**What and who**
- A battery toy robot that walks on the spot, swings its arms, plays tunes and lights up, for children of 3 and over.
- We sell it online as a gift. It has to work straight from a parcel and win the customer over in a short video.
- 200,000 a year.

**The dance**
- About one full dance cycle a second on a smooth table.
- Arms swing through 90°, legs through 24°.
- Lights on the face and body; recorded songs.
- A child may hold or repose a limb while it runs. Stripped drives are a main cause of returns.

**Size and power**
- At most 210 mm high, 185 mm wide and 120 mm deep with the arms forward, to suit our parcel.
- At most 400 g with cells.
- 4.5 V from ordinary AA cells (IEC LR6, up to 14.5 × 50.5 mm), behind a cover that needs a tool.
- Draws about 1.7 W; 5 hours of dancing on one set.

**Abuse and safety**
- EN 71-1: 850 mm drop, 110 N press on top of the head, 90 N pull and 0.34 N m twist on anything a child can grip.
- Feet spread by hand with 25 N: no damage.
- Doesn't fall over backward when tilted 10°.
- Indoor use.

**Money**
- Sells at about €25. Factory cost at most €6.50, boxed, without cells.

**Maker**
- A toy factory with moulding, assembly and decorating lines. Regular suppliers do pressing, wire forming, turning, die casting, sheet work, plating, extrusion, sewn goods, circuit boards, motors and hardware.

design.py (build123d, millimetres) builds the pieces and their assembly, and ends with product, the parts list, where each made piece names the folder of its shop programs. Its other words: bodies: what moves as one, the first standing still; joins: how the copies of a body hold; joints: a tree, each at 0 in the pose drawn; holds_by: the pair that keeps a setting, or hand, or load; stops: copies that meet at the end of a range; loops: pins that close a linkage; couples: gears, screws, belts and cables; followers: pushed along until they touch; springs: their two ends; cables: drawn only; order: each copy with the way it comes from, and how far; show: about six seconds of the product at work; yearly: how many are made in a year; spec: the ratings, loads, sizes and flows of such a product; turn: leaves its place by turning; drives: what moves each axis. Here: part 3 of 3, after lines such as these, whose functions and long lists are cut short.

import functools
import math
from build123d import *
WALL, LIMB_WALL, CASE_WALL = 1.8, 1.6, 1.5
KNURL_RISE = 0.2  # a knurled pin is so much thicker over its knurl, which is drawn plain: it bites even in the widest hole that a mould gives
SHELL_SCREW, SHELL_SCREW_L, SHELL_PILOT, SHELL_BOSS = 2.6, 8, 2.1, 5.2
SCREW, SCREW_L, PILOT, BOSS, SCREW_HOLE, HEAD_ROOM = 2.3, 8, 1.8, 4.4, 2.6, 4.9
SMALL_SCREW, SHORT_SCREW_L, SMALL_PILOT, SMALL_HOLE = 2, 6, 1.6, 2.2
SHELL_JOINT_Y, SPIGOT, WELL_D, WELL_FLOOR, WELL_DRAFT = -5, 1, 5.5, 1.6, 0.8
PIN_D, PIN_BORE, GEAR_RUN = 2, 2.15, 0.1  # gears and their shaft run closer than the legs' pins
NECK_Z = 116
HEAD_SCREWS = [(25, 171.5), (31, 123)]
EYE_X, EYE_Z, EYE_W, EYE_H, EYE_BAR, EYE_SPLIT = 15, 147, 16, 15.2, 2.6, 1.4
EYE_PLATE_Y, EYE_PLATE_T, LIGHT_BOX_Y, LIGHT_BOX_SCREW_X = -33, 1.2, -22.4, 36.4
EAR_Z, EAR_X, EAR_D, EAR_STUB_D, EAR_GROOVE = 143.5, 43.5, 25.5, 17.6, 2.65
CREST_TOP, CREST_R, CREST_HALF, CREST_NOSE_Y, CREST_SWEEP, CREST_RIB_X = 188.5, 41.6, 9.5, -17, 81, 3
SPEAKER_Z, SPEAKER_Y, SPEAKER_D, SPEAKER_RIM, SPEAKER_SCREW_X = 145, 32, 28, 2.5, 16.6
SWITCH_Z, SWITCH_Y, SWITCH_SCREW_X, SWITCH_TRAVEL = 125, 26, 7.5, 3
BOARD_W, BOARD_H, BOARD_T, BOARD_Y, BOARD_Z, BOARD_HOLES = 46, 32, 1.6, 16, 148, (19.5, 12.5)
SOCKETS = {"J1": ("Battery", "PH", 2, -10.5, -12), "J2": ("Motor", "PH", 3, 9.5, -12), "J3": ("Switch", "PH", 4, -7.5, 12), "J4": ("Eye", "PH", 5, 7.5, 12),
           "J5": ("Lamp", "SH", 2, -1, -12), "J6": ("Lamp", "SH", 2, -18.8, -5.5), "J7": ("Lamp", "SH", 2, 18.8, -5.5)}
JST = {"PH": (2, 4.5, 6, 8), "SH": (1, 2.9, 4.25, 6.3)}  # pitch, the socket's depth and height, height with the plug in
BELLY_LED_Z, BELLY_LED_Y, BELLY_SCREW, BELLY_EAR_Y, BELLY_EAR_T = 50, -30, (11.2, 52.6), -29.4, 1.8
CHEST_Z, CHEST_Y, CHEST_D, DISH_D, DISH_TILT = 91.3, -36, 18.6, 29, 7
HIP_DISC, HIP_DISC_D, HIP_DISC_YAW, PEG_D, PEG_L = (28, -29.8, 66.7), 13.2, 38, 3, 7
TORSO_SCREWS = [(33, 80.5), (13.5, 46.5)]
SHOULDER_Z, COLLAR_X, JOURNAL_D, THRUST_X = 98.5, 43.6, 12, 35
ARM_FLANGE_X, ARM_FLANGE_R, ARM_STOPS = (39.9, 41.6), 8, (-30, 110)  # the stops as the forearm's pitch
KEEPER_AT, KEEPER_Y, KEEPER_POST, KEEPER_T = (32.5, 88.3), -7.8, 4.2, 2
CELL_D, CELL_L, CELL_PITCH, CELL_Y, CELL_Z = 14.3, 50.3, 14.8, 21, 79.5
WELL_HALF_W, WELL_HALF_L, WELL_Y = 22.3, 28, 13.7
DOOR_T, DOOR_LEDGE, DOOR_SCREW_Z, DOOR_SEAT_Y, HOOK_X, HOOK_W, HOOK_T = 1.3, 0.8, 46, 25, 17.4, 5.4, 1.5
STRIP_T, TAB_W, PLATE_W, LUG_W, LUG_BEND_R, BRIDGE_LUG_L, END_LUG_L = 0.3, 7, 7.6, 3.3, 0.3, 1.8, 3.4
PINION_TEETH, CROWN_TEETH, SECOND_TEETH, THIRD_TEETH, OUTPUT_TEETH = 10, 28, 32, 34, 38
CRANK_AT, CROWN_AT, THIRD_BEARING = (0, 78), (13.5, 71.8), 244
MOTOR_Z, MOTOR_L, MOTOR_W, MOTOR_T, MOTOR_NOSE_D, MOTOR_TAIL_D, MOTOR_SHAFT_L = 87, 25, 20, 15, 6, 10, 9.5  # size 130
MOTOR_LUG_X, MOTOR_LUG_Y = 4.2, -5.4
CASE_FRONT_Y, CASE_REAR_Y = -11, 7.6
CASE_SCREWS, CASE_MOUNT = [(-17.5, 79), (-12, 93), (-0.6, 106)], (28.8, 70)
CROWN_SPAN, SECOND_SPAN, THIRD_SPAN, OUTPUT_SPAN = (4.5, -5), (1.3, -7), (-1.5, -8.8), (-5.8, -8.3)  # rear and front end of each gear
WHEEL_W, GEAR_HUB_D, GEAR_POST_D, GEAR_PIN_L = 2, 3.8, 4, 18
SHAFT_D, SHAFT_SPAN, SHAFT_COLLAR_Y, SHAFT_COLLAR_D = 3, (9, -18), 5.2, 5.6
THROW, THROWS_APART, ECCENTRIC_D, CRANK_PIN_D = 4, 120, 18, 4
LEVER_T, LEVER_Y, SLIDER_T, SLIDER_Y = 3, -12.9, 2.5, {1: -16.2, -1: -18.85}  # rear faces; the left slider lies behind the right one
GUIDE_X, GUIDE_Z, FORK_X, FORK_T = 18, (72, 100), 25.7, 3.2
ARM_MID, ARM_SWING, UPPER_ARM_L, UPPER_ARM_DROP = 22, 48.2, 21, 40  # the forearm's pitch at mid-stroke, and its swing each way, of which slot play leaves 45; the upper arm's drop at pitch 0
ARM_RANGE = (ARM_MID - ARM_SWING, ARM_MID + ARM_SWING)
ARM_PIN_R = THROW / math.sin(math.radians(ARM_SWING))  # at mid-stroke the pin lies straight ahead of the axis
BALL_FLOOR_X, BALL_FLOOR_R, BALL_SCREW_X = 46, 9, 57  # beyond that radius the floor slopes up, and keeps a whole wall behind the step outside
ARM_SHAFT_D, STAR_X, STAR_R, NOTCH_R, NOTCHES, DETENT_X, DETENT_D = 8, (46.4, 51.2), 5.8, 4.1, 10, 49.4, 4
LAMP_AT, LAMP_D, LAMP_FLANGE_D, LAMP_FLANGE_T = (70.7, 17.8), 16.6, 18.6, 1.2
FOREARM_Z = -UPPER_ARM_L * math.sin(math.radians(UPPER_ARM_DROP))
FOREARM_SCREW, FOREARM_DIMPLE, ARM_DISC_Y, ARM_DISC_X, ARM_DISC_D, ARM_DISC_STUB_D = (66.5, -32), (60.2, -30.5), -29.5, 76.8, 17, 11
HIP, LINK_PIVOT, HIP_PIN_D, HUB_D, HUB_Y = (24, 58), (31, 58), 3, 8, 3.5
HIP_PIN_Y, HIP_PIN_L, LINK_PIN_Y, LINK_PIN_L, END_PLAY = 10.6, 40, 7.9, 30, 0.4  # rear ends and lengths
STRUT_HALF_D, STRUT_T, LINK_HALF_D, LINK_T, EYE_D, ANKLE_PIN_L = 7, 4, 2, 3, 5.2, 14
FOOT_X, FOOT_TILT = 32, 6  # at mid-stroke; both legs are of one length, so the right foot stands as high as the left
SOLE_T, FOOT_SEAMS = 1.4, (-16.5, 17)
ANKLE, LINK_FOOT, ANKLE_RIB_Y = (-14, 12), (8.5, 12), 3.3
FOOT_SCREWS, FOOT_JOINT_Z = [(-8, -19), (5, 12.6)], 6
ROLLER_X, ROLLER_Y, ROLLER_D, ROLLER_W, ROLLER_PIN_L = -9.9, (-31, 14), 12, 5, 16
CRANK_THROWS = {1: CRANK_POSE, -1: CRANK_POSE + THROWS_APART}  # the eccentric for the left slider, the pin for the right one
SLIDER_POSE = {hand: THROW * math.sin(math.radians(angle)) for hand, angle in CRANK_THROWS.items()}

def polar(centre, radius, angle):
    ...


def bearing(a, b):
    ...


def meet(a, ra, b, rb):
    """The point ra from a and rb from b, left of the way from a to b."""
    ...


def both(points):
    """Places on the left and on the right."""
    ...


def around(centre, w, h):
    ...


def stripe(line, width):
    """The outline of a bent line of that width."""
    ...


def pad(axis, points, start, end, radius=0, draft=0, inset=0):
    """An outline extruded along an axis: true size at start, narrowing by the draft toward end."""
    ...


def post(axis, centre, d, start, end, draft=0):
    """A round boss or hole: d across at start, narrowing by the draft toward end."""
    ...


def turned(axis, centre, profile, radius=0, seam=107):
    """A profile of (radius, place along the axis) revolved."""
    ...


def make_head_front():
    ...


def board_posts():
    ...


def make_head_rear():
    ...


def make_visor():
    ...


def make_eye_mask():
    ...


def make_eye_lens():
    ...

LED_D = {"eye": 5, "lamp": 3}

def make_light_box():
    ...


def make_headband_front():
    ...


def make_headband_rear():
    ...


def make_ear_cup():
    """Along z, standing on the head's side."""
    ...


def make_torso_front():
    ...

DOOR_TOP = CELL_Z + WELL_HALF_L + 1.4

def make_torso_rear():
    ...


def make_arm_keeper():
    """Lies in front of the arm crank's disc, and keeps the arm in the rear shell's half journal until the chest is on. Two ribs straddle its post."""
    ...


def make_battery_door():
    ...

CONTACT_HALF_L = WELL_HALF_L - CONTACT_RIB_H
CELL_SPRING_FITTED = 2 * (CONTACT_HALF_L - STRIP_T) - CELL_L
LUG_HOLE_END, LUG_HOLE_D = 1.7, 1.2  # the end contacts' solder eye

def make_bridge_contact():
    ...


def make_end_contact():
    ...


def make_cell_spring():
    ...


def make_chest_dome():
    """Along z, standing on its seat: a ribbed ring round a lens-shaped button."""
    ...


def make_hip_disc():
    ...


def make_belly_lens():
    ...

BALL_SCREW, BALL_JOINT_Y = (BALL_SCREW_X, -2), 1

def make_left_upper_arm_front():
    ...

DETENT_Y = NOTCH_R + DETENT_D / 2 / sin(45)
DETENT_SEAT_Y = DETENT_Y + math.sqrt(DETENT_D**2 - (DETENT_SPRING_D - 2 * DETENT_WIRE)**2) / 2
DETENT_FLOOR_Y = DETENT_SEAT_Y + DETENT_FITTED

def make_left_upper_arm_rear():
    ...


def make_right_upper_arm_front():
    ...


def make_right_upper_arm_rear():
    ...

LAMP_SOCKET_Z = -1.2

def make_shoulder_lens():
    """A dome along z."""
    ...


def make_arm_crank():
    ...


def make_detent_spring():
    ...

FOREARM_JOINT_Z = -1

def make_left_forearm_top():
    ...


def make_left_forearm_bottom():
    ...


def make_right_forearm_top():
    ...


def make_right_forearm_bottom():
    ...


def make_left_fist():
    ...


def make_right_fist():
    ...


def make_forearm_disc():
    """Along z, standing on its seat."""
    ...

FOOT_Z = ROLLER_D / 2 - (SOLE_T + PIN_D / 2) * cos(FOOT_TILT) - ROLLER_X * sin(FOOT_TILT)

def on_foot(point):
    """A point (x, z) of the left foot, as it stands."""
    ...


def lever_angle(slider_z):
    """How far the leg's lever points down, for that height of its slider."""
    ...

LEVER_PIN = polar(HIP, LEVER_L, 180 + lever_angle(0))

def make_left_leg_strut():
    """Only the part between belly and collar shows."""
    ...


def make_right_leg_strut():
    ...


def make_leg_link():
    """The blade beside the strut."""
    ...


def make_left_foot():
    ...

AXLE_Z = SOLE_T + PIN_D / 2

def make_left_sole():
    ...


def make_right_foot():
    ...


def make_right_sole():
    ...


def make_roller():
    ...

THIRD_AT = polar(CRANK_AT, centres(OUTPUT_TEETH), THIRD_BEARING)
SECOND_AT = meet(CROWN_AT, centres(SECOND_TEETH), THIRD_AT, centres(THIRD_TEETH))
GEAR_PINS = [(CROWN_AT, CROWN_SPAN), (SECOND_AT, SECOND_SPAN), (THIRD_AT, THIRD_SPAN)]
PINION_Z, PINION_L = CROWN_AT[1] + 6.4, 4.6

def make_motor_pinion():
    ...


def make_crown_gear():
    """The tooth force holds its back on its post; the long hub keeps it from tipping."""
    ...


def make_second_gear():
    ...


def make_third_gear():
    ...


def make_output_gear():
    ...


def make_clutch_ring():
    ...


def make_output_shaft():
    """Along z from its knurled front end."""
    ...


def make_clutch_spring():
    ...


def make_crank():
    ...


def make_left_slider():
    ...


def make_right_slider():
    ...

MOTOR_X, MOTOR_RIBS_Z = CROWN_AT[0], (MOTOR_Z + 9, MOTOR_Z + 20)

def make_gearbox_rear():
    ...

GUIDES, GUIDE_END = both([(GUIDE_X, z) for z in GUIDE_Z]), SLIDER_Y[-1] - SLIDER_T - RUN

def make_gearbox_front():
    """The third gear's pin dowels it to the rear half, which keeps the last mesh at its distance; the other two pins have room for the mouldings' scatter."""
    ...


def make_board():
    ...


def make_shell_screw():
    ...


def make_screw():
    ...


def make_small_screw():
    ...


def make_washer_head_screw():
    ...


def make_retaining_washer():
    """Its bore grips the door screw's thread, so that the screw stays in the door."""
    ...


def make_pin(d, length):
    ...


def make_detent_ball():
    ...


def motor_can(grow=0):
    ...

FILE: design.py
def make_motor():
    """Size 130, shaft down, its face at z = 0."""
    with BuildPart() as motor:
        add([motor_can(), post("z", (0, 0), MOTOR_NOSE_D, -1.6, 0), post("z", (0, 0), MOTOR_TAIL_D, MOTOR_L, MOTOR_L + 2)])
        add([pad("z", around((hand * MOTOR_LUG_X, MOTOR_LUG_Y), 0.4, 2), MOTOR_L, MOTOR_L + 3) for hand in (1, -1)])
        add(post("z", (0, 0), PIN_D + 0.05, -2, MOTOR_L), mode=Mode.SUBTRACT)
    return motor.part


def make_motor_shaft():
    with BuildPart() as shaft:
        add(post("z", (0, 0), PIN_D, -MOTOR_SHAFT_L, MOTOR_L))
    return shaft.part


def make_motor_capacitor():
    """A ceramic disc whose legs reach the motor's lugs."""
    with BuildPart() as capacitor:
        add(post("y", (0, 3.4), 4.4, -1.1, 1.1))
        add([pad("y", stripe([(hand * 0.8, 2.6), (hand * 2.2, 1.4), (hand * (MOTOR_LUG_X - 1), 0), (hand * (MOTOR_LUG_X - 0.2), 0)], 0.5), -0.25, 0.25) for hand in (1, -1)])
    return capacitor.part


def make_led(d):
    flange, height = d + 0.8, {3: 5.16, 5: 8.6}[d]
    with BuildPart() as led:
        add(turned("z", (0, 0), [(0, 0), (flange / 2, 0), (flange / 2, 1), (d / 2, 1), (d / 2, height, d / 2 - 0.05), (0, height)]))
        Box(3, 0.5, 4, align=(Align.CENTER, Align.CENTER, Align.MAX))
    return led.part


def make_cell():
    with BuildPart() as cell:
        add(turned("z", (0, 0), [(0, 0), (CELL_D / 2, 0, 0.5), (CELL_D / 2, CELL_L - 1.2, 0.5), (2.55, CELL_L - 1.2), (2.55, CELL_L), (0, CELL_L)]))
    return cell.part

def make_speaker():
    """Its front at z = 0, the magnet toward +z."""
    r = SPEAKER_D / 2
    with BuildPart() as speaker:
        add(turned("z", (0, 0), [(0, 0.6), (4, 1.2), (r - 1.2, 0.4), (r - 1.2, 0), (r, 0), (r, SPEAKER_RIM), (r - 2, SPEAKER_RIM), (8, 3.6), (8, 5.4), (0, 5.4)]))
        add([pad("z", around((hand * 3, 10), 2, 2), 2.5, 4.2) for hand in (1, -1)])
    return speaker.part


def make_switch():
    """SS12F15; its flange's face is z = 0."""
    with BuildPart() as switch:
        add([pad("z", around((0, 0), 19.5, 5.7), 0, -0.4), pad("z", around((0, 0), 10.4, 5.7), 0, -5.4), *(pad("z", around((x, 0), 0.4, 1.6), -5, -8.4) for x in (-3, 0, 3))])
        add([pad("z", around((0, 0), 3 + SWITCH_TRAVEL, 3.1), 1, -1.2), pad("z", around((0, 0), 5 + SWITCH_TRAVEL, 4.1), -1.2, -3.2),
             *(post("z", at, SMALL_HOLE, 1, -1) for at in both([(SWITCH_SCREW_X, 0)]))], mode=Mode.SUBTRACT)
    return switch.part


def make_switch_knob():
    with BuildPart() as knob:
        add([pad("z", around((0, 0), 3, 3), -1.3, 12), pad("z", around((0, 0), 5, 4), -1.25, -3.15)])
    return knob.part


def make_socket(name):
    """Top entry, with a slot for the plug's key."""
    _, series, ways, _, _ = SOCKETS[name]
    pitch, depth, height, _ = JST[series]
    with BuildPart() as socket:
        add(pad("z", around((0, 0), pitch * ways + 1.9, depth), 0, height))
        add(pad("z", around((0, 0), pitch * ways + 0.9, depth - 1.1), 1.6, height), mode=Mode.SUBTRACT)
        add(pad("z", around((0, depth / 2), pitch * (ways - 1), depth), 2.6, height), mode=Mode.SUBTRACT)
    return socket.part


def make_plug(name):
    """The lamps' plug, 4.1 across its corners, passes through the arm crank's bore."""
    _, series, ways, _, _ = SOCKETS[name]
    pitch, depth, height, top = JST[series]
    with BuildPart() as plug:
        add([pad("z", around((0, 0), pitch * ways + 0.92, depth - 1.08), 1.6, height), pad("z", around((0, 0), pitch * (ways + 0.9), depth - 0.1), height, top),
             pad("z", around((0, depth / 4), pitch * (ways - 1) - 0.2, depth / 2 - 0.1), 3, height)])
    return plug.part


# ---- Places
HANDS = {1: "Left", -1: "Right"}


def facing(point, way, across=None):
    """Puts a piece's origin on the point and its z along the way."""
    return Location(Plane(point, x_dir=across, z_dir=way))


def on_y(at, y, way):
    return facing((at[0], y, at[1]), (0, way, 0), (1, 0, 0))


def gear_at(at, angle=0):
    return Pos(at[0], 0, at[1]) * Rot(0, -angle, 0)


def swung(hand, pivot, angle):
    """Turns a piece of the left or right leg outward about a pivot."""
    return Pos(hand * pivot[0], 0, pivot[1]) * Rot(0, -hand * angle, 0) * Pos(-hand * pivot[0], 0, -pivot[1])


def leg_swing(slider_z):
    """Outward turn of hip, ankle and link from mid-stroke, for that height of the leg's slider."""
    ankle, eye = on_foot(ANKLE), on_foot(LINK_FOOT)
    hip = lever_angle(slider_z) - lever_angle(0)
    moved = polar(HIP, math.dist(HIP, ankle), bearing(HIP, ankle) + hip)
    moved_eye = meet(LINK_PIVOT, math.dist(LINK_PIVOT, eye), moved, math.dist(ankle, eye))
    return {"hip": hip, "ankle": bearing(moved, moved_eye) - FOOT_TILT - hip, "link": bearing(LINK_PIVOT, moved_eye) - bearing(LINK_PIVOT, eye)}


def meshed(at, teeth, angle, other_at):
    """How a pinion stands so that it meshes with that wheel."""
    line = bearing(at, other_at)
    return line + 180 + 180 / PINION_TEETH - (angle - line) * teeth / PINION_TEETH


THIRD_ANGLE = meshed(CRANK_AT, OUTPUT_TEETH, 0, THIRD_AT)
SECOND_ANGLE = meshed(THIRD_AT, THIRD_TEETH, THIRD_ANGLE, SECOND_AT)
CROWN_ANGLE = meshed(SECOND_AT, SECOND_TEETH, SECOND_ANGLE, CROWN_AT)
PINION_ANGLE = 90 + (CROWN_ANGLE - 90 - 180 / CROWN_TEETH) * CROWN_TEETH / PINION_TEETH

ARM_POSE = {hand: ARM_MID + math.degrees(math.asin(z / ARM_PIN_R)) for hand, z in SLIDER_POSE.items()}
UPPER_ARM = {hand: Pos(0, 0, SHOULDER_Z) * Rot(UPPER_ARM_DROP - 90 - ARM_POSE[hand], 0, 0) for hand in HANDS}
ARM_CRANK = {hand: Pos(0, 0, SHOULDER_Z) * Rot(90 + ARM_MID - ARM_POSE[hand], 0, 0) * Rot(0, 0, 90 - 90 * hand) for hand in HANDS}
FOREARM = {hand: Pos(0, 0, SHOULDER_Z) * Rot(-ARM_POSE[hand], 0, 0) * Pos(0, 0, FOREARM_Z) for hand in HANDS}
LEG_POSE = {hand: leg_swing(SLIDER_POSE[-hand]) for hand in HANDS}
STRUT = {hand: swung(hand, HIP, LEG_POSE[hand]["hip"]) for hand in HANDS}
LINK = {hand: swung(hand, LINK_PIVOT, LEG_POSE[hand]["link"]) for hand in HANDS}
FOOT = {hand: STRUT[hand] * swung(hand, on_foot(ANKLE), LEG_POSE[hand]["ankle"]) * Pos(hand * FOOT_X, 0, FOOT_Z) * Rot(0, -hand * FOOT_TILT, 0) for hand in HANDS}
BOARD = Pos(0, BOARD_Y, BOARD_Z) * Rot(90, 0, 0)
SOCKET = {name: BOARD * Pos(u, v, BOARD_T) for name, (*_, u, v) in SOCKETS.items()}
SWITCH = facing((0, SWITCH_Y, SWITCH_Z), (0, 1, 0), (1, 0, 0))
SPEAKER = on_y((0, SPEAKER_Z), SPEAKER_Y, -1)
LAMP = {hand: UPPER_ARM[hand] * on_y((hand * LAMP_AT[0], LAMP_AT[1]), 0, -1) for hand in HANDS}
TURNED_OVER = [Location(), Pos(0, 0, 2 * CELL_Z) * Rot(0, 180, 0)]
CELL_SEATS = [facing((k * CELL_PITCH, CELL_Y, CELL_Z - up * (CONTACT_HALF_L - STRIP_T)), (0, 0, up)) for k, up in ((-1, 1), (0, -1), (1, 1))]
CONTACT = {hand: facing((hand * CELL_PITCH / 2, WELL_Y, CELL_Z + CONTACT_HALF_L), (0, 0, -1), (-1, 0, 0)) for hand in HANDS}


def point(place, *local):
    return list((place * Pos(*local)).position)


def way(place, *local):
    return list((place * Pos(*local)).position - place.position)


if __name__ == "__main__":
    shell_screw, screw, small_screw, washer_screw = make_shell_screw(), make_screw(), make_small_screw(), make_washer_head_screw()
    ear_cup, hip_disc, arm_disc, shoulder_lens, link, roller = make_ear_cup(), make_hip_disc(), make_forearm_disc(), make_shoulder_lens(), make_leg_link(), make_roller()
    bridge, end_contact, cell, eye_led, lamp_led = make_bridge_contact(), make_end_contact(), make_cell(), make_led(LED_D["eye"]), make_led(LED_D["lamp"])
    gear_pin, link_pin, ankle_pin, roller_pin = (make_pin(PIN_D, length) for length in (GEAR_PIN_L, LINK_PIN_L, ANKLE_PIN_L, ROLLER_PIN_L))
    hip_pin, arm_crank, keeper, lamp_socket, lamp_plug = make_pin(HIP_PIN_D, HIP_PIN_L), make_arm_crank(), make_arm_keeper(), make_socket("J5"), make_plug("J5")
    cell_spring, detent_spring, detent_ball = make_cell_spring(), make_detent_spring(), make_detent_ball()
    sunk = SHELL_JOINT_Y + SPIGOT + WELL_FLOOR
    assembly = Compound(children=[
        Location() * make_torso_rear(),  # Torso rear-1
        Location() * make_torso_front(),  # Torso front-1
        Location() * make_battery_door(),  # Battery door-1
        on_y((0, CHEST_Z), CHEST_Y, -1) * make_chest_dome(),  # Chest dome-1
        *[Pos(hand * HIP_DISC[0], *HIP_DISC[1:]) * Rot(0, 90 - 90 * hand, 0) * hip_disc for hand in HANDS],  # Hip disc
        Location() * make_belly_lens(),  # Belly lens-1
        on_y((0, BELLY_LED_Z), BELLY_LED_Y + 1, -1) * lamp_led,  # Belly LED-1
        *[on_y(at, BELLY_EAR_Y + BELLY_EAR_T, 1) * small_screw for at in both([BELLY_SCREW])],  # Belly lens screw
        *[on_y(at, sunk, 1) * shell_screw for at in both(TORSO_SCREWS)],  # Torso screw
        on_y((0, DOOR_SCREW_Z), DOOR_SEAT_Y + 1.3, 1) * screw,  # Door screw-1
        on_y((0, DOOR_SCREW_Z), DOOR_SEAT_Y, -1) * make_retaining_washer(),  # Retaining washer-1
        *[turn * CONTACT[1] * bridge for turn in TURNED_OVER],  # Bridge contact
        *[turn * CONTACT[-1] * end_contact for turn in TURNED_OVER],  # End contact
        *[minus_end * cell_spring for minus_end in CELL_SEATS],  # Cell spring
        *[minus_end * Pos(0, 0, CELL_SPRING_FITTED) * cell for minus_end in CELL_SEATS],  # Cell
        Location() * make_head_rear(),  # Head rear-1
        Location() * make_head_front(),  # Head front-1
        *[on_y(at, sunk, 1) * shell_screw for at in both(HEAD_SCREWS)],  # Head screw
        Location() * make_visor(),  # Visor-1
        Location() * make_eye_mask(),  # Eye mask-1
        Location() * make_eye_lens(),  # Eye lens-1
        Location() * make_light_box(),  # Light box-1
        *[on_y(at, LIGHT_BOX_Y + 2.4, -1) * eye_led for at in both([(EYE_X, EYE_Z)])],  # Eye LED
        *[on_y(at, LIGHT_BOX_Y + 1.4, 1) * small_screw for at in both([(LIGHT_BOX_SCREW_X, EYE_Z)])],  # Light box screw
        Location() * make_headband_front(),  # Headband front-1
        Location() * make_headband_rear(),  # Headband rear-1
        *[facing((hand * EAR_X, 0, EAR_Z), (hand, 0, 0)) * ear_cup for hand in HANDS],  # Ear cup
        SPEAKER * make_speaker(),  # Speaker-1
        *[on_y(at, SPEAKER_Y - SPEAKER_RIM, -1) * washer_screw for at in both([(SPEAKER_SCREW_X, SPEAKER_Z)])],  # Speaker screw
        SWITCH * make_switch(),  # Switch-1
        SWITCH * Pos(SWITCH_TRAVEL / 2, 0, 0) * make_switch_knob(),  # Switch knob-1
        *[on_y(at, SWITCH_Y - 0.4, -1) * small_screw for at in both([(SWITCH_SCREW_X, SWITCH_Z)])],  # Switch screw
        BOARD * make_board(),  # Board-1
        *[on_y(at, BOARD_Y - BOARD_T, -1) * screw for at in board_posts()],  # Board screw
        SOCKET["J1"] * make_socket("J1"),  # Battery socket-1
        SOCKET["J1"] * make_plug("J1"),  # Battery plug-1
        SOCKET["J2"] * make_socket("J2"),  # Motor socket-1
        SOCKET["J2"] * make_plug("J2"),  # Motor plug-1
        SOCKET["J3"] * make_socket("J3"),  # Switch socket-1
        SOCKET["J3"] * make_plug("J3"),  # Switch plug-1
        SOCKET["J4"] * make_socket("J4"),  # Eye socket-1
        SOCKET["J4"] * make_plug("J4"),  # Eye plug-1
        *[SOCKET[name] * lamp_socket for name in ("J5", "J6", "J7")],  # Lamp socket
        *[SOCKET[name] * lamp_plug for name in ("J5", "J6", "J7")],  # Lamp plug
        Location() * make_gearbox_rear(),  # Gearbox rear-1
        Location() * make_gearbox_front(),  # Gearbox front-1
        *[on_y(at, CASE_REAR_Y + CASE_WALL, 1) * screw for at in CASE_SCREWS],  # Gearbox screw
        *[on_y(at, CASE_REAR_Y, -1) * screw for at in both([CASE_MOUNT])],  # Mount screw
        Pos(MOTOR_X, 0, MOTOR_Z) * make_motor(),  # Motor-1
        Pos(MOTOR_X, 0, MOTOR_Z) * make_motor_shaft(),  # Motor shaft-1
        Pos(MOTOR_X, MOTOR_LUG_Y, MOTOR_Z + MOTOR_L + 2.6) * make_motor_capacitor(),  # Motor capacitor-1
        Pos(MOTOR_X, 0, PINION_Z) * Rot(0, 0, PINION_ANGLE) * make_motor_pinion(),  # Motor pinion-1
        *[on_y(at, CASE_REAR_Y + 0.3, -1) * gear_pin for at, _ in GEAR_PINS],  # Gear pin
        gear_at(CROWN_AT, CROWN_ANGLE) * make_crown_gear(),  # Crown gear-1
        gear_at(SECOND_AT, SECOND_ANGLE) * make_second_gear(),  # Second gear-1
        gear_at(THIRD_AT, THIRD_ANGLE) * make_third_gear(),  # Third gear-1
        gear_at(CRANK_AT) * make_output_gear(),  # Output gear-1
        gear_at(CRANK_AT) * make_clutch_ring(),  # Clutch ring-1
        on_y(CRANK_AT, OUTPUT_SPAN[0], 1) * make_clutch_spring(),  # Clutch spring-1
        on_y(CRANK_AT, SHAFT_SPAN[1], 1) * make_output_shaft(),  # Output shaft-1
        gear_at(CRANK_AT) * make_crank(),  # Crank-1
        Pos(0, 0, SLIDER_POSE[1]) * make_left_slider(),  # Left slider-1
        Pos(0, 0, SLIDER_POSE[-1]) * make_right_slider(),  # Right slider-1
        *[on_y(at, GUIDE_END, -1) * washer_screw for at in GUIDES],  # Guide screw
        *[on_y(at, HIP_PIN_Y, -1) * hip_pin for at in both([HIP])],  # Hip pin
        *[on_y(at, LINK_PIN_Y, -1) * link_pin for at in both([LINK_PIVOT])],  # Link pin
        STRUT[1] * make_left_leg_strut(),  # Left leg strut-1
        STRUT[-1] * make_right_leg_strut(),  # Right leg strut-1
        *[LINK[hand] * Rot(0, 0, 90 - 90 * hand) * link for hand in HANDS],  # Leg link
        *[FOOT[hand] * on_y((hand * x, z), ANKLE_PIN_L / 2, -1) * ankle_pin for x, z in (ANKLE, LINK_FOOT) for hand in HANDS],  # Ankle pin
        FOOT[1] * make_left_foot(),  # Left foot-1
        FOOT[-1] * make_right_foot(),  # Right foot-1
        FOOT[1] * make_left_sole(),  # Left sole-1
        FOOT[-1] * make_right_sole(),  # Right sole-1
        *[FOOT[hand] * facing((hand * x, y, FOOT_JOINT_Z - 1.3), (0, 0, -1)) * screw for hand in HANDS for x, y in FOOT_SCREWS],  # Sole screw
        *[FOOT[hand] * on_y((hand * ROLLER_X, AXLE_Z), y, 1) * roller for hand in HANDS for y in ROLLER_Y],  # Roller
        *[FOOT[hand] * on_y((hand * ROLLER_X, AXLE_Z), y - ROLLER_PIN_L / 2, 1) * roller_pin for hand in HANDS for y in ROLLER_Y],  # Roller pin
        *[ARM_CRANK[hand] * arm_crank for hand in HANDS],  # Arm crank
        *[Pos(x, KEEPER_Y, z) * keeper for x, z in both([KEEPER_AT])],  # Arm keeper
        *[on_y(at, KEEPER_Y - KEEPER_T, -1) * screw for at in both([KEEPER_AT])],  # Keeper screw
        *[UPPER_ARM[hand] * Pos(hand * DETENT_X, DETENT_Y, 0) * detent_ball for hand in HANDS],  # Detent ball
        *[UPPER_ARM[hand] * on_y((hand * DETENT_X, 0), DETENT_SEAT_Y, 1) * detent_spring for hand in HANDS],  # Detent spring
        UPPER_ARM[1] * make_left_upper_arm_front(),  # Left upper arm front-1
        UPPER_ARM[1] * make_left_upper_arm_rear(),  # Left upper arm rear-1
        UPPER_ARM[-1] * make_right_upper_arm_front(),  # Right upper arm front-1
        UPPER_ARM[-1] * make_right_upper_arm_rear(),  # Right upper arm rear-1
        *[UPPER_ARM[hand] * on_y((hand * BALL_SCREW[0], BALL_SCREW[1]), BALL_JOINT_Y + SPIGOT + 1.3, 1) * screw for hand in HANDS],  # Upper arm screw
        *[LAMP[hand] * shoulder_lens for hand in HANDS],  # Shoulder lens
        *[LAMP[hand] * Pos(0, 0, LAMP_SOCKET_Z - 1) * lamp_led for hand in HANDS],  # Shoulder LED
        FOREARM[1] * make_left_forearm_top(),  # Left forearm top-1
        FOREARM[1] * make_left_forearm_bottom(),  # Left forearm bottom-1
        FOREARM[-1] * make_right_forearm_top(),  # Right forearm top-1
        FOREARM[-1] * make_right_forearm_bottom(),  # Right forearm bottom-1
        *[FOREARM[hand] * facing((hand * FOREARM_SCREW[0], FOREARM_SCREW[1], FOREARM_JOINT_Z - SPIGOT - 1.3), (0, 0, -1)) * screw for hand in HANDS],  # Forearm screw
        FOREARM[1] * make_left_fist(),  # Left fist-1
        FOREARM[-1] * make_right_fist(),  # Right fist-1
        *[FOREARM[hand] * facing((hand * ARM_DISC_X, ARM_DISC_Y, 0), (hand, 0, 0), (0, -1, 0)) * arm_disc for hand in HANDS],  # Forearm disc
    ])


# ---- The product
FRONT, REAR, UP, DOWN = [0, -1, 0], [0, 1, 0], [0, 0, 1], [0, 0, -1]
NUMBER = {1: 1, -1: 2}


def copies(name, *numbers):
    return [f"{name}-{n}" for n in numbers or (1,)]


def made(material, finish, *names, **words):
    return {name: {"folder": name.lower().replace(" ", "_"), "material": material, "finish": finish, **words} for name in names}


def bought(what, *names, **words):
    return {name: {"bought": what, **words} for name in names}


def knurled_pin(name, d, length, where):
    return bought(f"steel toy axle {d} x {length}, knurled to {d + KNURL_RISE} over {where}", name, material="steel", finish="nickel", grams=round(0.0062 * d**2 * length, 1))


def jst(name, header, plug):
    return {**bought(f"JST header {header}", f"{name} socket", material="PA6", finish=NATURAL, grams=0.2), **bought(f"JST plug {plug}", f"{name} plug", material="PA6", finish=NATURAL, grams=0.2)}


def paired(*names):
    return [f"{side} {name}" for name in names for side in HANDS.values()]


def put(names, comes_from=None, travel=60):
    return {"put": names, **({"from": comes_from, "travel": travel} if comes_from else {})}


def at_y(at, y=0, hand=1):
    return [hand * at[0], y, at[1]]


def leg_range(hand, joint):
    return sorted(round(leg_swing(z)[joint] - LEG_POSE[hand][joint], 2) for z in (-THROW, THROW))


def side_bodies(hand):
    side, s, n = HANDS[hand], HANDS[hand].lower(), NUMBER[hand]
    arm = [f"{side} {name}-1" for name in ("upper arm rear", "upper arm front", "forearm top", "forearm bottom", "fist")]
    return {f"{s} slider": [f"{side} slider-1"],
            f"{s} arm": arm + [f"{name}-{n}" for name in ("Detent spring", "Upper arm screw", "Forearm screw", "Shoulder lens", "Shoulder LED", "Forearm disc")],
            f"{s} arm crank": [f"Arm crank-{n}"],
            f"{s} detent": [f"Detent ball-{n}"],
            f"{s} leg": [f"{side} leg strut-1", f"Ankle pin-{n}"],
            f"{s} link": [f"Leg link-{n}", f"Ankle pin-{n + 2}"],
            f"{s} foot": [f"{side} foot-1", f"{side} sole-1", *copies("Sole screw", 2 * n - 1, 2 * n)],
            **{f"{s} {end} roller": [f"Roller-{k}", f"Roller pin-{k}"] for end, k in (("toe", 2 * n - 1), ("heel", 2 * n))}}


def hinge(name, on, moves, at, axis, **words):
    return {"name": name, "type": "hinge", "on": on, "moves": moves, "at": at, "axis": axis, **words}


def side_joints(hand):
    s, n, outward, shoulder = HANDS[hand].lower(), NUMBER[hand], [0, -hand, 0], [hand * (THRUST_X + COLLAR_X) / 2, 0, SHOULDER_Z]
    return [{"name": f"{s} slider", "type": "slide", "on": "torso", "moves": f"{s} slider", "at": [0, SLIDER_Y[hand] - SLIDER_T / 2, sum(GUIDE_Z) / 2], "axis": UP,
             "range": [-THROW - SLIDER_POSE[hand], THROW - SLIDER_POSE[hand]]},
            hinge(f"{s} shoulder", "torso", f"{s} arm crank", shoulder, [-1, 0, 0], range=[pitch - ARM_POSE[hand] for pitch in ARM_RANGE]),
            hinge(f"{s} arm setting", f"{s} arm crank", f"{s} arm", shoulder, [-1, 0, 0], range=[pitch - ARM_POSE[hand] for pitch in ARM_STOPS], holds_by=[f"Detent ball-{n}", f"Arm crank-{n}"]),
            {"name": f"{s} detent", "type": "slide", "on": f"{s} arm", "moves": f"{s} detent", "at": point(UPPER_ARM[hand], hand * DETENT_X, DETENT_Y, 0), "axis": way(UPPER_ARM[hand], 0, 1, 0),
             "range": [0, STAR_R + DETENT_D / 2 - DETENT_Y]},
            hinge(f"{s} hip", "torso", f"{s} leg", at_y(HIP, 0, hand), outward, range=leg_range(hand, "hip")),
            hinge(f"{s} ankle", f"{s} leg", f"{s} foot", point(FOOT[hand], *at_y(ANKLE, 0, hand)), outward, range=leg_range(hand, "ankle")),
            hinge(f"{s} link", "torso", f"{s} link", at_y(LINK_PIVOT, 0, hand), outward, range=leg_range(hand, "link")),
            *(hinge(f"{s} {end} roller", f"{s} foot", f"{s} {end} roller", point(FOOT[hand], hand * ROLLER_X, y, AXLE_Z), REAR) for end, y in zip(("toe", "heel"), ROLLER_Y))]


def side_loops(hand):
    s, other, y = HANDS[hand].lower(), HANDS[-hand].lower(), SLIDER_Y[hand] - SLIDER_T / 2
    arm_pin = point(ARM_CRANK[hand], FORK_X + FORK_T / 2, 0, ARM_PIN_R)
    return [{"type": "slot", "between": [f"{s} slider", "crank"], "at": at_y(polar(CRANK_AT, THROW, CRANK_THROWS[hand]), y), "axis": REAR, "along": [1, 0, 0]},
            {"type": "slot", "between": [f"{s} slider", f"{other} leg"], "at": point(STRUT[-hand], *at_y(LEVER_PIN, y, -hand)), "axis": REAR, "along": [1, 0, 0]},
            {"type": "slot", "between": [f"{s} slider", f"{s} arm crank"], "at": arm_pin, "axis": [1, 0, 0], "along": REAR},
            {"between": [f"{s} link", f"{s} foot"], "at": point(FOOT[hand], *at_y(LINK_FOOT, 0, hand)), "axis": REAR}]


def side_joins(hand):
    side, n = HANDS[hand], NUMBER[hand]
    pressed = [(f"Ankle pin-{n}", f"{side} leg strut-1"), (f"Ankle pin-{n + 2}", f"Leg link-{n}"), (f"Hip pin-{n}", "Gearbox rear-1"), (f"Link pin-{n}", "Gearbox rear-1"),
               *((f"Roller pin-{k}", f"Roller-{k}") for k in (2 * n - 1, 2 * n))]
    glued = [(f"Shoulder LED-{n}", f"Shoulder lens-{n}"), (f"Eye LED-{n}", "Light box-1"), (f"Hip disc-{n}", "Torso front-1")]
    return [*([*pair, "press"] for pair in pressed), *([*pair, "glue"] for pair in glued), *([f"{kind} contact-{n}", "Torso rear-1", "stake"] for kind in ("Bridge", "End"))]


def side_groups(hand):
    side, s, n = HANDS[hand], HANDS[hand].lower(), NUMBER[hand]
    foot, upper, fore = (functools.partial(way, place[hand]) for place in (FOOT, UPPER_ARM, FOREARM))
    toe, heel = 2 * n - 1, 2 * n
    return [{"group": f"{s} strut", "steps": [put([f"{side} leg strut-1"]), put([f"Ankle pin-{n}"], FRONT, 15)]},
            {"group": f"{s} link", "steps": [put([f"Leg link-{n}"]), put([f"Ankle pin-{n + 2}"], [0, -hand, 0], 15)]},
            {"group": f"{s} sole", "steps": [put([f"{side} sole-1"]), put(copies("Roller", toe, heel), foot(0, 0, 1), 20), put([f"Roller pin-{toe}"], FRONT, 20), put([f"Roller pin-{heel}"], REAR, 20)]},
            {"group": f"{s} leg", "steps": [put([f"{side} foot-1"]), {"put": [f"@{s} strut"], "path": [foot(0, 0, -1.6), foot(hand * 4.6, 0, 0), foot(hand * 2.6, 0, 10), foot(0, 0, 32)]},
                                            {"put": [f"@{s} link"], "path": [foot(0, 0, -2), foot(-hand * 3.5 - 0.5, 0, -22), foot(0, 0, -40)]}, put([f"@{s} sole"], foot(0, 0, -1), 30), put(copies("Sole screw", toe, heel), foot(0, 0, -1), 20)]},
            {"group": f"{s} lamp", "steps": [put([f"Shoulder lens-{n}"]), put([f"Shoulder LED-{n}"], upper(0, 1, 0), 10)]},
            {"group": f"{s} arm", "steps": [put([f"{side} upper arm rear-1"]), put([f"@{s} lamp"], upper(0, -1, 0), 20), put([f"Detent spring-{n}"], upper(0, -1, 0), 20),
                                            put([f"Detent ball-{n}"], upper(0, -1, 0), 20), put([f"Arm crank-{n}"], upper(0, -1, 0), 20),
                                            put([f"{side} upper arm front-1"], upper(0, -1, 0), 25), put([f"Upper arm screw-{n}"], upper(0, 1, 0), 25),
                                            put([f"{side} forearm bottom-1"], fore(0, 0, -1), 25), put([f"{side} fist-1", f"Forearm disc-{n}"], fore(0, 0, 1), 25),
                                            put([f"{side} forearm top-1"], fore(0, 0, 1), 45), put([f"Forearm screw-{n}"], fore(0, 0, -1), 25)]}]


WIRE_D = 0.8  # 28 AWG


def wire(colour, *stops):
    """A core through points; a point is on the torso unless a body's name comes with it."""
    stops = [stop if isinstance(stop[0], str) else ("torso", stop) for stop in stops]
    points = [Vector(*p) for _, p in stops]
    legs = [(b - a).normalized() for a, b in zip(points, points[1:])]
    ways = [(a + b).normalized() for a, b in zip([legs[0], *legs], [*legs, legs[-1]])]
    return {"d": WIRE_D, "finish": f"{colour} plastic", "through": [[body, list(p), list(w)] for (body, _), p, w in zip(stops, points, ways)]}


def into_plug(name, pole):
    """The last two points of a core that ends in that pole."""
    _, series, ways, _, _ = SOCKETS[name]
    pitch, _, _, top = JST[series]
    return [point(SOCKET[name], pitch * (pole - (ways + 1) / 2), 0, top + height) for height in (4, 0)]


def up_the_neck(x, y, name, pole):
    near, end = into_plug(name, pole)
    return [(x, y, NECK_Z - 1), (x, y, NECK_Z + 5), ((x + near[0]) / 2, min(y, 0) - 2.5, near[2] - 6), near, end]


def shoulder_wire(hand, core):
    """From the lamp through the hollow crank, then up past the slider's fork with slack to twist."""
    apart, arm = core - 0.5, f"{HANDS[hand].lower()} arm"
    inside = [(LAMP_AT[0] + 2 * apart, 6, LAMP_AT[1]), (68.4 + apart, 6.3, 15.8 - apart), (64.6 + apart * 0.7, 2.3, 12.8 - apart * 0.8), (59 + apart * 0.7, 2.1, 7.8 - apart * 0.8), (54.4, 1.2 * apart - 0.2, 2.6), (50.4, 1.2 * apart, 0.4)]
    bore = [(hand * 35, 1.2 * apart, SHOULDER_Z), (hand * 31.6, 1.2 * apart - 0.3, SHOULDER_Z + 1), (hand * 30.7, 1.2 * apart - 0.7, SHOULDER_Z + 6)]
    if hand > 0:
        onward = [(30.4 + apart, 1.5, 109.4), (28 + apart, 8.5, 110.6), (23, 13 + 1.2 * apart, 110.8), (12, 13 + 1.2 * apart, 110.6), *up_the_neck(3.3 + 1.2 * core, 10.6, "J7", 1 + core)]
    else:
        onward = [(-29.6, 1.2 * apart, 109.4), (-24, 2 + 1.2 * apart, 110.6), (-17, 3 + 1.2 * apart, 111), *up_the_neck(-13, 2 + 1.2 * core, "J6", 1 + core)]
    return wire(("red", "white")[core], *((arm, point(UPPER_ARM[hand], hand * x, y, z)) for x, y, z in inside), *bore, *onward)


def belly_wire(core):
    x = -10 + 1.2 * core
    return wire(("green", "white")[core], (2 * core - 1, BELLY_LED_Y + 4.8, BELLY_LED_Z), (2 * core - 4, -23.4, BELLY_LED_Z + 3), (x, -26, 62), (x, -28, 80), (x, -26, 103), (x, -17, 109.5), *up_the_neck(x, -8, "J5", 1 + core))


def eye_wire(hand, core):
    """With a service loop: the face lies 60 off the head's back while the plug goes in."""
    x, y, plug = hand * EYE_X + 2 * core - 1, 1.2 * core - 8, into_plug("J4", (5 + 3 * hand) // 2 + core)
    loop = [(hand * u, y, EYE_Z + v) for u, v in ((18, -11), (26, -15), (34, -6), (34, 7), (26, 16), (16, 18))]
    return wire(("blue", "white")[core], (x, LIGHT_BOX_Y + 6.2, EYE_Z), (x, LIGHT_BOX_Y + 11, EYE_Z - 2), *loop, *plug)


def round_the_board(colour, start, pole):
    """From switch or speaker behind the board, round its right edge to the plug."""
    z = BOARD_Z - 8 + 2 * pole
    return wire(colour, *start, (-20, 21, z), (-26, 15, z), (-22, 5, z + 4), (-15, 0.5, z + 9 + pole / 2), *into_plug("J3", pole))


LUG_Y, LUG_Z = WELL_Y - WALL - STRIP_T - WIRE_D / 2, CONTACT_HALF_L + LUG_BEND_R + END_LUG_L - LUG_HOLE_END
LUG_TOP = MOTOR_Z + MOTOR_L + 3
CELL_CONTACTS = ["Bridge contact-2", "Bridge contact-1", "End contact-2"]  # under the minus end of each cell
PLUGS = [(f"{name} plug-{n}", f"{name} socket-{n}") for name, count in (("Battery", 1), ("Motor", 1), ("Switch", 1), ("Eye", 1), ("Lamp", 3)) for n in range(1, count + 1)]
SELF_TAPPING = [{"male": True, "d": SCREW, "pitch": -1.035, "from": [0, 0, 0], "to": [0, 0, -SHORT_SCREW_L]}]
CREAM, BLUE, BLACK, NATURAL = "#e6e4d2 plastic", "#7488b0 plastic", "#141414 plastic", "#f2f0e6 plastic"

product = {
    "name": "Dancing toy robot with lights",
    "yearly": 200000,
    "pieces": {
        **made("ABS", CREAM, "Torso rear", "Torso front", "Battery door", "Head rear", "Head front"),
        **made("ABS", BLACK, "Headband front", "Headband rear", "Ear cup", "Chest dome", "Hip disc", "Forearm disc", "Eye mask", *paired("fist")),
        **made("ABS", BLUE, "Leg link", *paired("upper arm front", "upper arm rear", "forearm top", "forearm bottom", "foot", "sole")),
        **made("PC-ABS", BLUE, *paired("leg strut")),
        **made("ABS", NATURAL, "Light box"),
        **made("ABS", "#3a3a3c plastic", "Gearbox rear", "Gearbox front", "Arm keeper"),
        **made("PC", "#b8c4c4 clear", "Visor"),
        **made("PC", "#1f86dc plastic", "Eye lens"),
        **made("PC", "#2fb85a plastic", "Belly lens"),
        **made("PC", "#e8343c plastic", "Shoulder lens"),
        **made("acetal (POM)", NATURAL, "Motor pinion", "Crown gear", "Second gear", "Third gear", "Output gear", "Crank", "Arm crank", *paired("slider")),
        **made("PA6", NATURAL, "Clutch ring"),
        **made("TPE", "#2a2a2a plastic", "Roller"),
        **made("cold-heading steel C10C", "nickel", "Output shaft"),
        **made("stainless steel 304", "stainless steel", "Clutch spring", "Detent spring"),
        **made("spring steel", "nickel", "Cell spring"),
        **made("steel DC01", "nickel", "Bridge contact", "End contact", set=True),
        **made("FR4", "green", "Board"),
        **bought(f"TAPPING {SHELL_SCREW}x{SHELL_SCREW_L}", "Torso screw", "Head screw"),

        **bought(f"TAPPING {SCREW}x{SCREW_L}", "Door screw", "Board screw", "Gearbox screw", "Mount screw", "Keeper screw", "Sole screw", "Upper arm screw", "Forearm screw"),
        **bought(f"TAPPING {SMALL_SCREW}x{SHORT_SCREW_L}", "Belly lens screw", "Light box screw", "Switch screw"),
        **bought("screw retaining washer for 2.3, 4.5 x 0.4, nylon", "Retaining washer", material="PA6", finish=NATURAL, grams=0.01),
        **bought(f"BALL {DETENT_D}", "Detent ball"),
        **bought("washer-head tapping screw 2.3 x 6, head 7", "Speaker screw", "Guide screw", material="steel", finish="zinc steel", grams=0.4, threads=SELF_TAPPING),
        **knurled_pin("Gear pin", PIN_D, GEAR_PIN_L, "3 at one end"),
        **knurled_pin("Link pin", PIN_D, LINK_PIN_L, "5 at one end"),
        **knurled_pin("Hip pin", HIP_PIN_D, HIP_PIN_L, "6 at one end"),
        **knurled_pin("Ankle pin", PIN_D, ANKLE_PIN_L, "5 in the middle"),
        **bought(f"ISO2338 {PIN_D}x{ROLLER_PIN_L}", "Roller pin"),
        **bought("CELL AA", "Cell"),
        **bought("LED 5", "Eye LED", finish="#3c8cff plastic"),
        **bought("LED 3", "Shoulder LED", finish="#ff4030 plastic"),
        **bought("LED 3", "Belly LED", finish="#40ff70 plastic"),
        **bought("brushed DC motor, size 130, knurled shaft end, 4.5 V, 8600 rpm, 0.6 A at stall", "Motor", material="steel", finish="zinc steel", grams=16),
        **bought("brushed DC motor, size 130, knurled shaft end, 4.5 V, 8600 rpm, 0.6 A at stall", "Motor shaft", material="steel", finish="steel", grams=0.8),
        **bought("ceramic disc capacitor 100 nF 50 V", "Motor capacitor", material="ceramic", finish="#c8802a plastic", grams=0.1),
        **bought("speaker 28 mm, 8 ohm 0.5 W", "Speaker", material="steel", finish="zinc steel", grams=6),
        **bought("slide switch SS12F15, 0.5 A at 50 V, knob 12 long", "Switch", material="steel", finish="zinc steel", grams=0.8),
        **bought("slide switch SS12F15, 0.5 A at 50 V, knob 12 long", "Switch knob", material="PA6", finish=BLACK, grams=0.2),
        **jst("Battery", "B2B-PH-K, 2 A", "PHR-2, 2 A"),
        **jst("Motor", "B3B-PH-K, 2 A", "PHR-3, 2 A"),
        **jst("Switch", "B4B-PH-K, 2 A", "PHR-4, 2 A"),
        **jst("Eye", "B5B-PH-K, 2 A", "PHR-5, 2 A"),
        **jst("Lamp", "BM02B-SRSS-TB, 1 A", "SHR-02V-S, 1 A"),
    },
    "bodies": {"torso": ["Torso rear-1"], "rotor": ["Motor shaft-1", "Motor pinion-1"], "crown gear": ["Crown gear-1"], "second gear": ["Second gear-1"], "third gear": ["Third gear-1"],
               "crank": ["Output shaft-1", "Output gear-1", "Clutch ring-1", "Clutch spring-1", "Crank-1"], "switch": ["Switch knob-1"], **side_bodies(1), **side_bodies(-1)},
    "joins": [*([f"Gear pin-{n}", "Gearbox rear-1", "press"] for n in (1, 2, 3)), ["Motor shaft-1", "Motor pinion-1", "press"], ["Output shaft-1", "Clutch ring-1", "press"],
              ["Output shaft-1", "Crank-1", "press"], ["Chest dome-1", "Torso front-1", "glue"], *([f"Headband {half}-1", f"Head {half}-1", "glue"] for half in ("front", "rear")),
              *([f"Cell spring-{n + 1}", contact, "solder"] for n, contact in enumerate(CELL_CONTACTS)),
              ["Belly LED-1", "Belly lens-1", "glue"], ["Motor capacitor-1", "Motor-1", "solder"],
              *([socket, "Board-1", "solder"] for _, socket in PLUGS), *([plug, socket, "press"] for plug, socket in PLUGS), *side_joins(1), *side_joins(-1)],
    "joints": [hinge("crank", "torso", "crank", at_y(CRANK_AT, CASE_FRONT_Y), FRONT), hinge("third gear", "torso", "third gear", at_y(THIRD_AT, -4), FRONT),
               hinge("second gear", "torso", "second gear", at_y(SECOND_AT), FRONT), hinge("crown gear", "torso", "crown gear", at_y(CROWN_AT), FRONT),
               hinge("rotor", "torso", "rotor", [MOTOR_X, 0, MOTOR_Z], UP), *side_joints(1), *side_joints(-1),
               {"name": "switch", "type": "slide", "on": "torso", "moves": "switch", "at": [0, SWITCH_Y, SWITCH_Z], "axis": [-1, 0, 0], "range": [0, SWITCH_TRAVEL], "holds_by": ["Switch knob-1", "Switch-1"]}],
    "stops": [*({"joint": "switch", "at": at, "between": ["Switch knob-1", "Switch-1"]} for at in (0, SWITCH_TRAVEL)),
              *({"joint": f"{side.lower()} arm setting", "at": pitch - ARM_POSE[hand], "between": [f"{side} upper arm {half}-1", "Torso rear-1"]}
                for hand, side in HANDS.items() for pitch, half in zip(ARM_STOPS, ("rear", "front")))],
    "followers": [{"joint": f"{side.lower()} detent", "between": [f"Detent ball-{NUMBER[hand]}", f"Arm crank-{NUMBER[hand]}"], "toward": -1} for hand, side in HANDS.items()],
    "springs": [{"copy": f"Detent spring-{NUMBER[hand]}", "from": [f"{side.lower()} arm", point(UPPER_ARM[hand], hand * DETENT_X, DETENT_FLOOR_Y, 0)],
                 "to": [f"{side.lower()} detent", point(UPPER_ARM[hand], hand * DETENT_X, DETENT_SEAT_Y, 0)]} for hand, side in HANDS.items()],
    "loops": [*side_loops(1), *side_loops(-1)],
    "couples": [{"follows": "third gear", "drive": "crank", "ratio": -OUTPUT_TEETH / PINION_TEETH, "between": ["Third gear-1", "Output gear-1"]},
                {"follows": "second gear", "drive": "third gear", "ratio": -THIRD_TEETH / PINION_TEETH, "between": ["Second gear-1", "Third gear-1"]},
                {"follows": "crown gear", "drive": "second gear", "ratio": -SECOND_TEETH / PINION_TEETH, "between": ["Crown gear-1", "Second gear-1"]},
                {"follows": "rotor", "drive": "crown gear", "ratio": CROWN_TEETH / PINION_TEETH, "between": ["Motor pinion-1", "Crown gear-1"]}],
    # 6,900 rpm under load through 116:1 is 60 turns a minute; the clutch slips at the peak, before the motor stalls at 0.19 N m (0.15 on cells at 3.6 V)
    "drives": [{"joint": "crank", "by": ["Motor-1", "Motor shaft-1"], "rated": 0.06, "peak": 0.1, "speed": 360}],
    # One rail: three AA cells, 4.5 V, 0.37 A dancing and 1 A at the most; in on J1, through a 1.1 A resettable fuse and two 4 A MOSFETs back to back, which also block reversed cells.
    # The slide switch (J3 poles 1 and 2) carries only their gates' 0.5 mA. It is the only stop, and cuts everything. No brake or encoder.
    #   motor, 0.6 A at stall: MOSFET Q1 with flyback diode D1, J2, straight down the neck; the controller reads shunt R4, and stops it after 2 s over 0.3 A (a stall)
    #   speaker, 8 ohm: voice chip U2 through the bridge Q6 to Q9, J3 poles 3 and 4
    #   belly and shoulder LEDs, 10 and 17 mA: transistor Q3, J5 to J7; the shoulder pairs pass through the hollow arm cranks
    #   eye LEDs, 15 mA each: transistor Q4, J4
    "cables": [wire("red", (-CELL_PITCH / 2, LUG_Y, CELL_Z + LUG_Z), (-CELL_PITCH / 2 - 0.5, LUG_Y - 1, 112), *up_the_neck(-9, 8.5, "J1", 1)),
               wire("black", (CELL_PITCH / 2, LUG_Y, CELL_Z - LUG_Z), (CELL_PITCH / 2, LUG_Y - 0.9, 56), (CELL_PITCH / 2, LUG_Y - 0.9, 108), *up_the_neck(7, 10.4, "J1", 2)),
               *(wire(colour, (x, MOTOR_LUG_Y + 0.6, LUG_TOP), (x - 0.5, MOTOR_LUG_Y + 2.4, LUG_TOP + 7), (x - 3, -4, LUG_TOP + 15), *into_plug("J2", pole))
                 for colour, x, pole in (("orange", MOTOR_X - MOTOR_LUG_X, 1), ("yellow", MOTOR_X + MOTOR_LUG_X, 3))),
               *(round_the_board("red", [point(SWITCH, x, 0, -8.2), (x - 2, SWITCH_Y - 11, SWITCH_Z + 2.5), (x - 7, 19.5, SWITCH_Z + 7.5)], pole) for x, pole in ((0, 1), (3, 2))),
               *(round_the_board("grey", [point(SPEAKER, x, 10, 4.2), (x - 3, 23.5, SPEAKER_Z + 8)], pole) for x, pole in ((3, 3), (-3, 4))),
               *(eye_wire(hand, core) for hand in HANDS for core in (0, 1)), *(shoulder_wire(hand, core) for hand in HANDS for core in (0, 1)), belly_wire(0), belly_wire(1)],
    # Each group has its own ready-made lead, laid into the open neck before the chest goes on; its plug is listed where it goes into the board.
    # Gears, clutch, crank, slots and posts get silicone grease as they go in. The contacts' lugs are folded over before the arms go in.
    "order": [
        {"group": "motor", "steps": [put(["Motor-1", "Motor shaft-1"]), put(["Motor pinion-1"], DOWN, 10), put(["Motor capacitor-1"], UP, 10)]},
        {"group": "clutch", "steps": [put(["Output shaft-1"]), put(["Clutch spring-1"], FRONT, 25), put(["Output gear-1"], FRONT, 15), put(["Clutch ring-1"], FRONT, 12)]},
        *side_groups(1), *side_groups(-1),
        {"group": "chassis", "steps": [put(["Gearbox rear-1"]), put([*copies("Gear pin", 1, 2, 3), *copies("Hip pin", 1, 2), *copies("Link pin", 1, 2)], FRONT, 15),
                                       put(["Crown gear-1"], FRONT, 20), put(["@motor"], FRONT, 25), put(["Second gear-1"], FRONT, 20), put(["Third gear-1"], FRONT, 20), put(["@clutch"], FRONT, 25),
                                       put(["Gearbox front-1"], FRONT, 35), put(copies("Gearbox screw", 1, 2, 3), REAR, 10), put(["Crank-1"], FRONT, 10),
                                       put(["@left leg"], FRONT, 45), put(["@right leg"], FRONT, 45), put(["Left slider-1"], FRONT, 25), put(["Right slider-1"], FRONT, 25),
                                       put(copies("Guide screw", 1, 2, 3, 4), FRONT, 10)]},
        {"group": "belly lamp", "steps": [put(["Belly lens-1"]), put(["Belly LED-1"], REAR, 10)]},
        {"group": "chest", "steps": [put(["Torso front-1"]), put(["Chest dome-1", *copies("Hip disc", 1, 2)], FRONT, 20), put(["@belly lamp"], REAR, 45), put(copies("Belly lens screw", 1, 2), REAR, 40)]},
        {"group": "eye lamps", "steps": [put(["Light box-1"]), put(copies("Eye LED", 1, 2), REAR, 12)]},
        {"group": "face", "steps": [put(["Head front-1"]), put(["Headband front-1"], FRONT, 45), put(["Visor-1"], REAR, 45), put(["Eye mask-1"], REAR, 45), put(["Eye lens-1"], REAR, 45), put(["@eye lamps"], REAR, 45),
                                    put(copies("Light box screw", 1, 2), REAR, 30)]},
        {"group": "board", "steps": [put(["Board-1"]), put([socket for _, socket in PLUGS], FRONT, 10)]},
        {"group": "back of the head", "steps": [put(["Head rear-1"]), put(["Headband rear-1"], REAR, 45), put(["Speaker-1"], FRONT, 45), put(["Switch-1", "Switch knob-1"], FRONT, 45), put([*copies("Speaker screw", 1, 2), *copies("Switch screw", 1, 2)], FRONT, 45),
                                                put(copies("Ear cup", 1, 2), FRONT, 20), put(["@board"], FRONT, 30), put(copies("Board screw", 1, 2, 3, 4), FRONT, 30)]},
        *({"group": f"minus contact {n + 1}", "steps": [put([contact]), put([f"Cell spring-{n + 1}"], way(CELL_SEATS[n], 0, 0, 1), 10)]} for n, contact in enumerate(CELL_CONTACTS)),
        put(["Torso rear-1"]), *(put([f"@minus contact {n}"], REAR, 30) for n in (1, 2, 3)), put(["End contact-1"], REAR, 30),
        *(put([name], FRONT, 40) for hand, n in NUMBER.items() for name in (f"@{HANDS[hand].lower()} arm", f"Arm keeper-{n}", f"Keeper screw-{n}")),
        put(["@chassis"], FRONT, 70), put(copies("Mount screw", 1, 2), FRONT, 40), put(["@chest"], FRONT, 70), put(copies("Torso screw", 1, 2, 3, 4), REAR, 45),
        put(["@back of the head"], REAR, 50), put([plug for plug, _ in PLUGS], FRONT, 20), put(["@face"], FRONT, 50), put(copies("Head screw", 1, 2, 3, 4), REAR, 45),
        put(copies("Cell", 1, 2, 3), REAR, 30), put(["Retaining washer-1"], REAR, 15),
        {"put": ["Battery door-1"], "turn": {"at": [0, 29, DOOR_TOP], "axis": [1, 0, 0], "angle": 4}, "path": [[0, 1.5, -1.68], [0, 25, 0]]}, put(["Door screw-1"], REAR, 15)],
    "show": [{"light": True, "seconds": 0.6}, {"move": {"crank": 5 * 360}, "seconds": 5, "steady": True}],
    "spec": {"grams": 340, "size": [160, 110, 185], "volts": 4.5, "watts": 1.7, "run_hours": 5, "use": "toy", "drop_mm": 850,
             "work": [{"drive": "crank", "by": "motor", "out": f"left {joint}", "travel": travel, "newtons": torque, "rated": 100} for joint, travel, torque in (("shoulder", 90, 15), ("hip", 24, 50))],
             # EN 71-1: compression, tension and torque
             "loads": [{"on": "Headband rear-1", "newtons": 110, "way": DOWN, "at": [0, 2, CREST_TOP]}, {"on": "Left upper arm rear-1", "newtons": 90, "way": [1, 0, 0], "at": [BALL_SCREW_X, 0, SHOULDER_Z]},
                       {"joint": "left arm setting", "newton_metres": 0.34},
                       # a child's hand spreads the feet
                       {"on": "Left sole-1", "newtons": 25, "way": [1, 0, 0], "at": point(FOOT[1], ANKLE[0], 0, SOLE_T)}]},
}
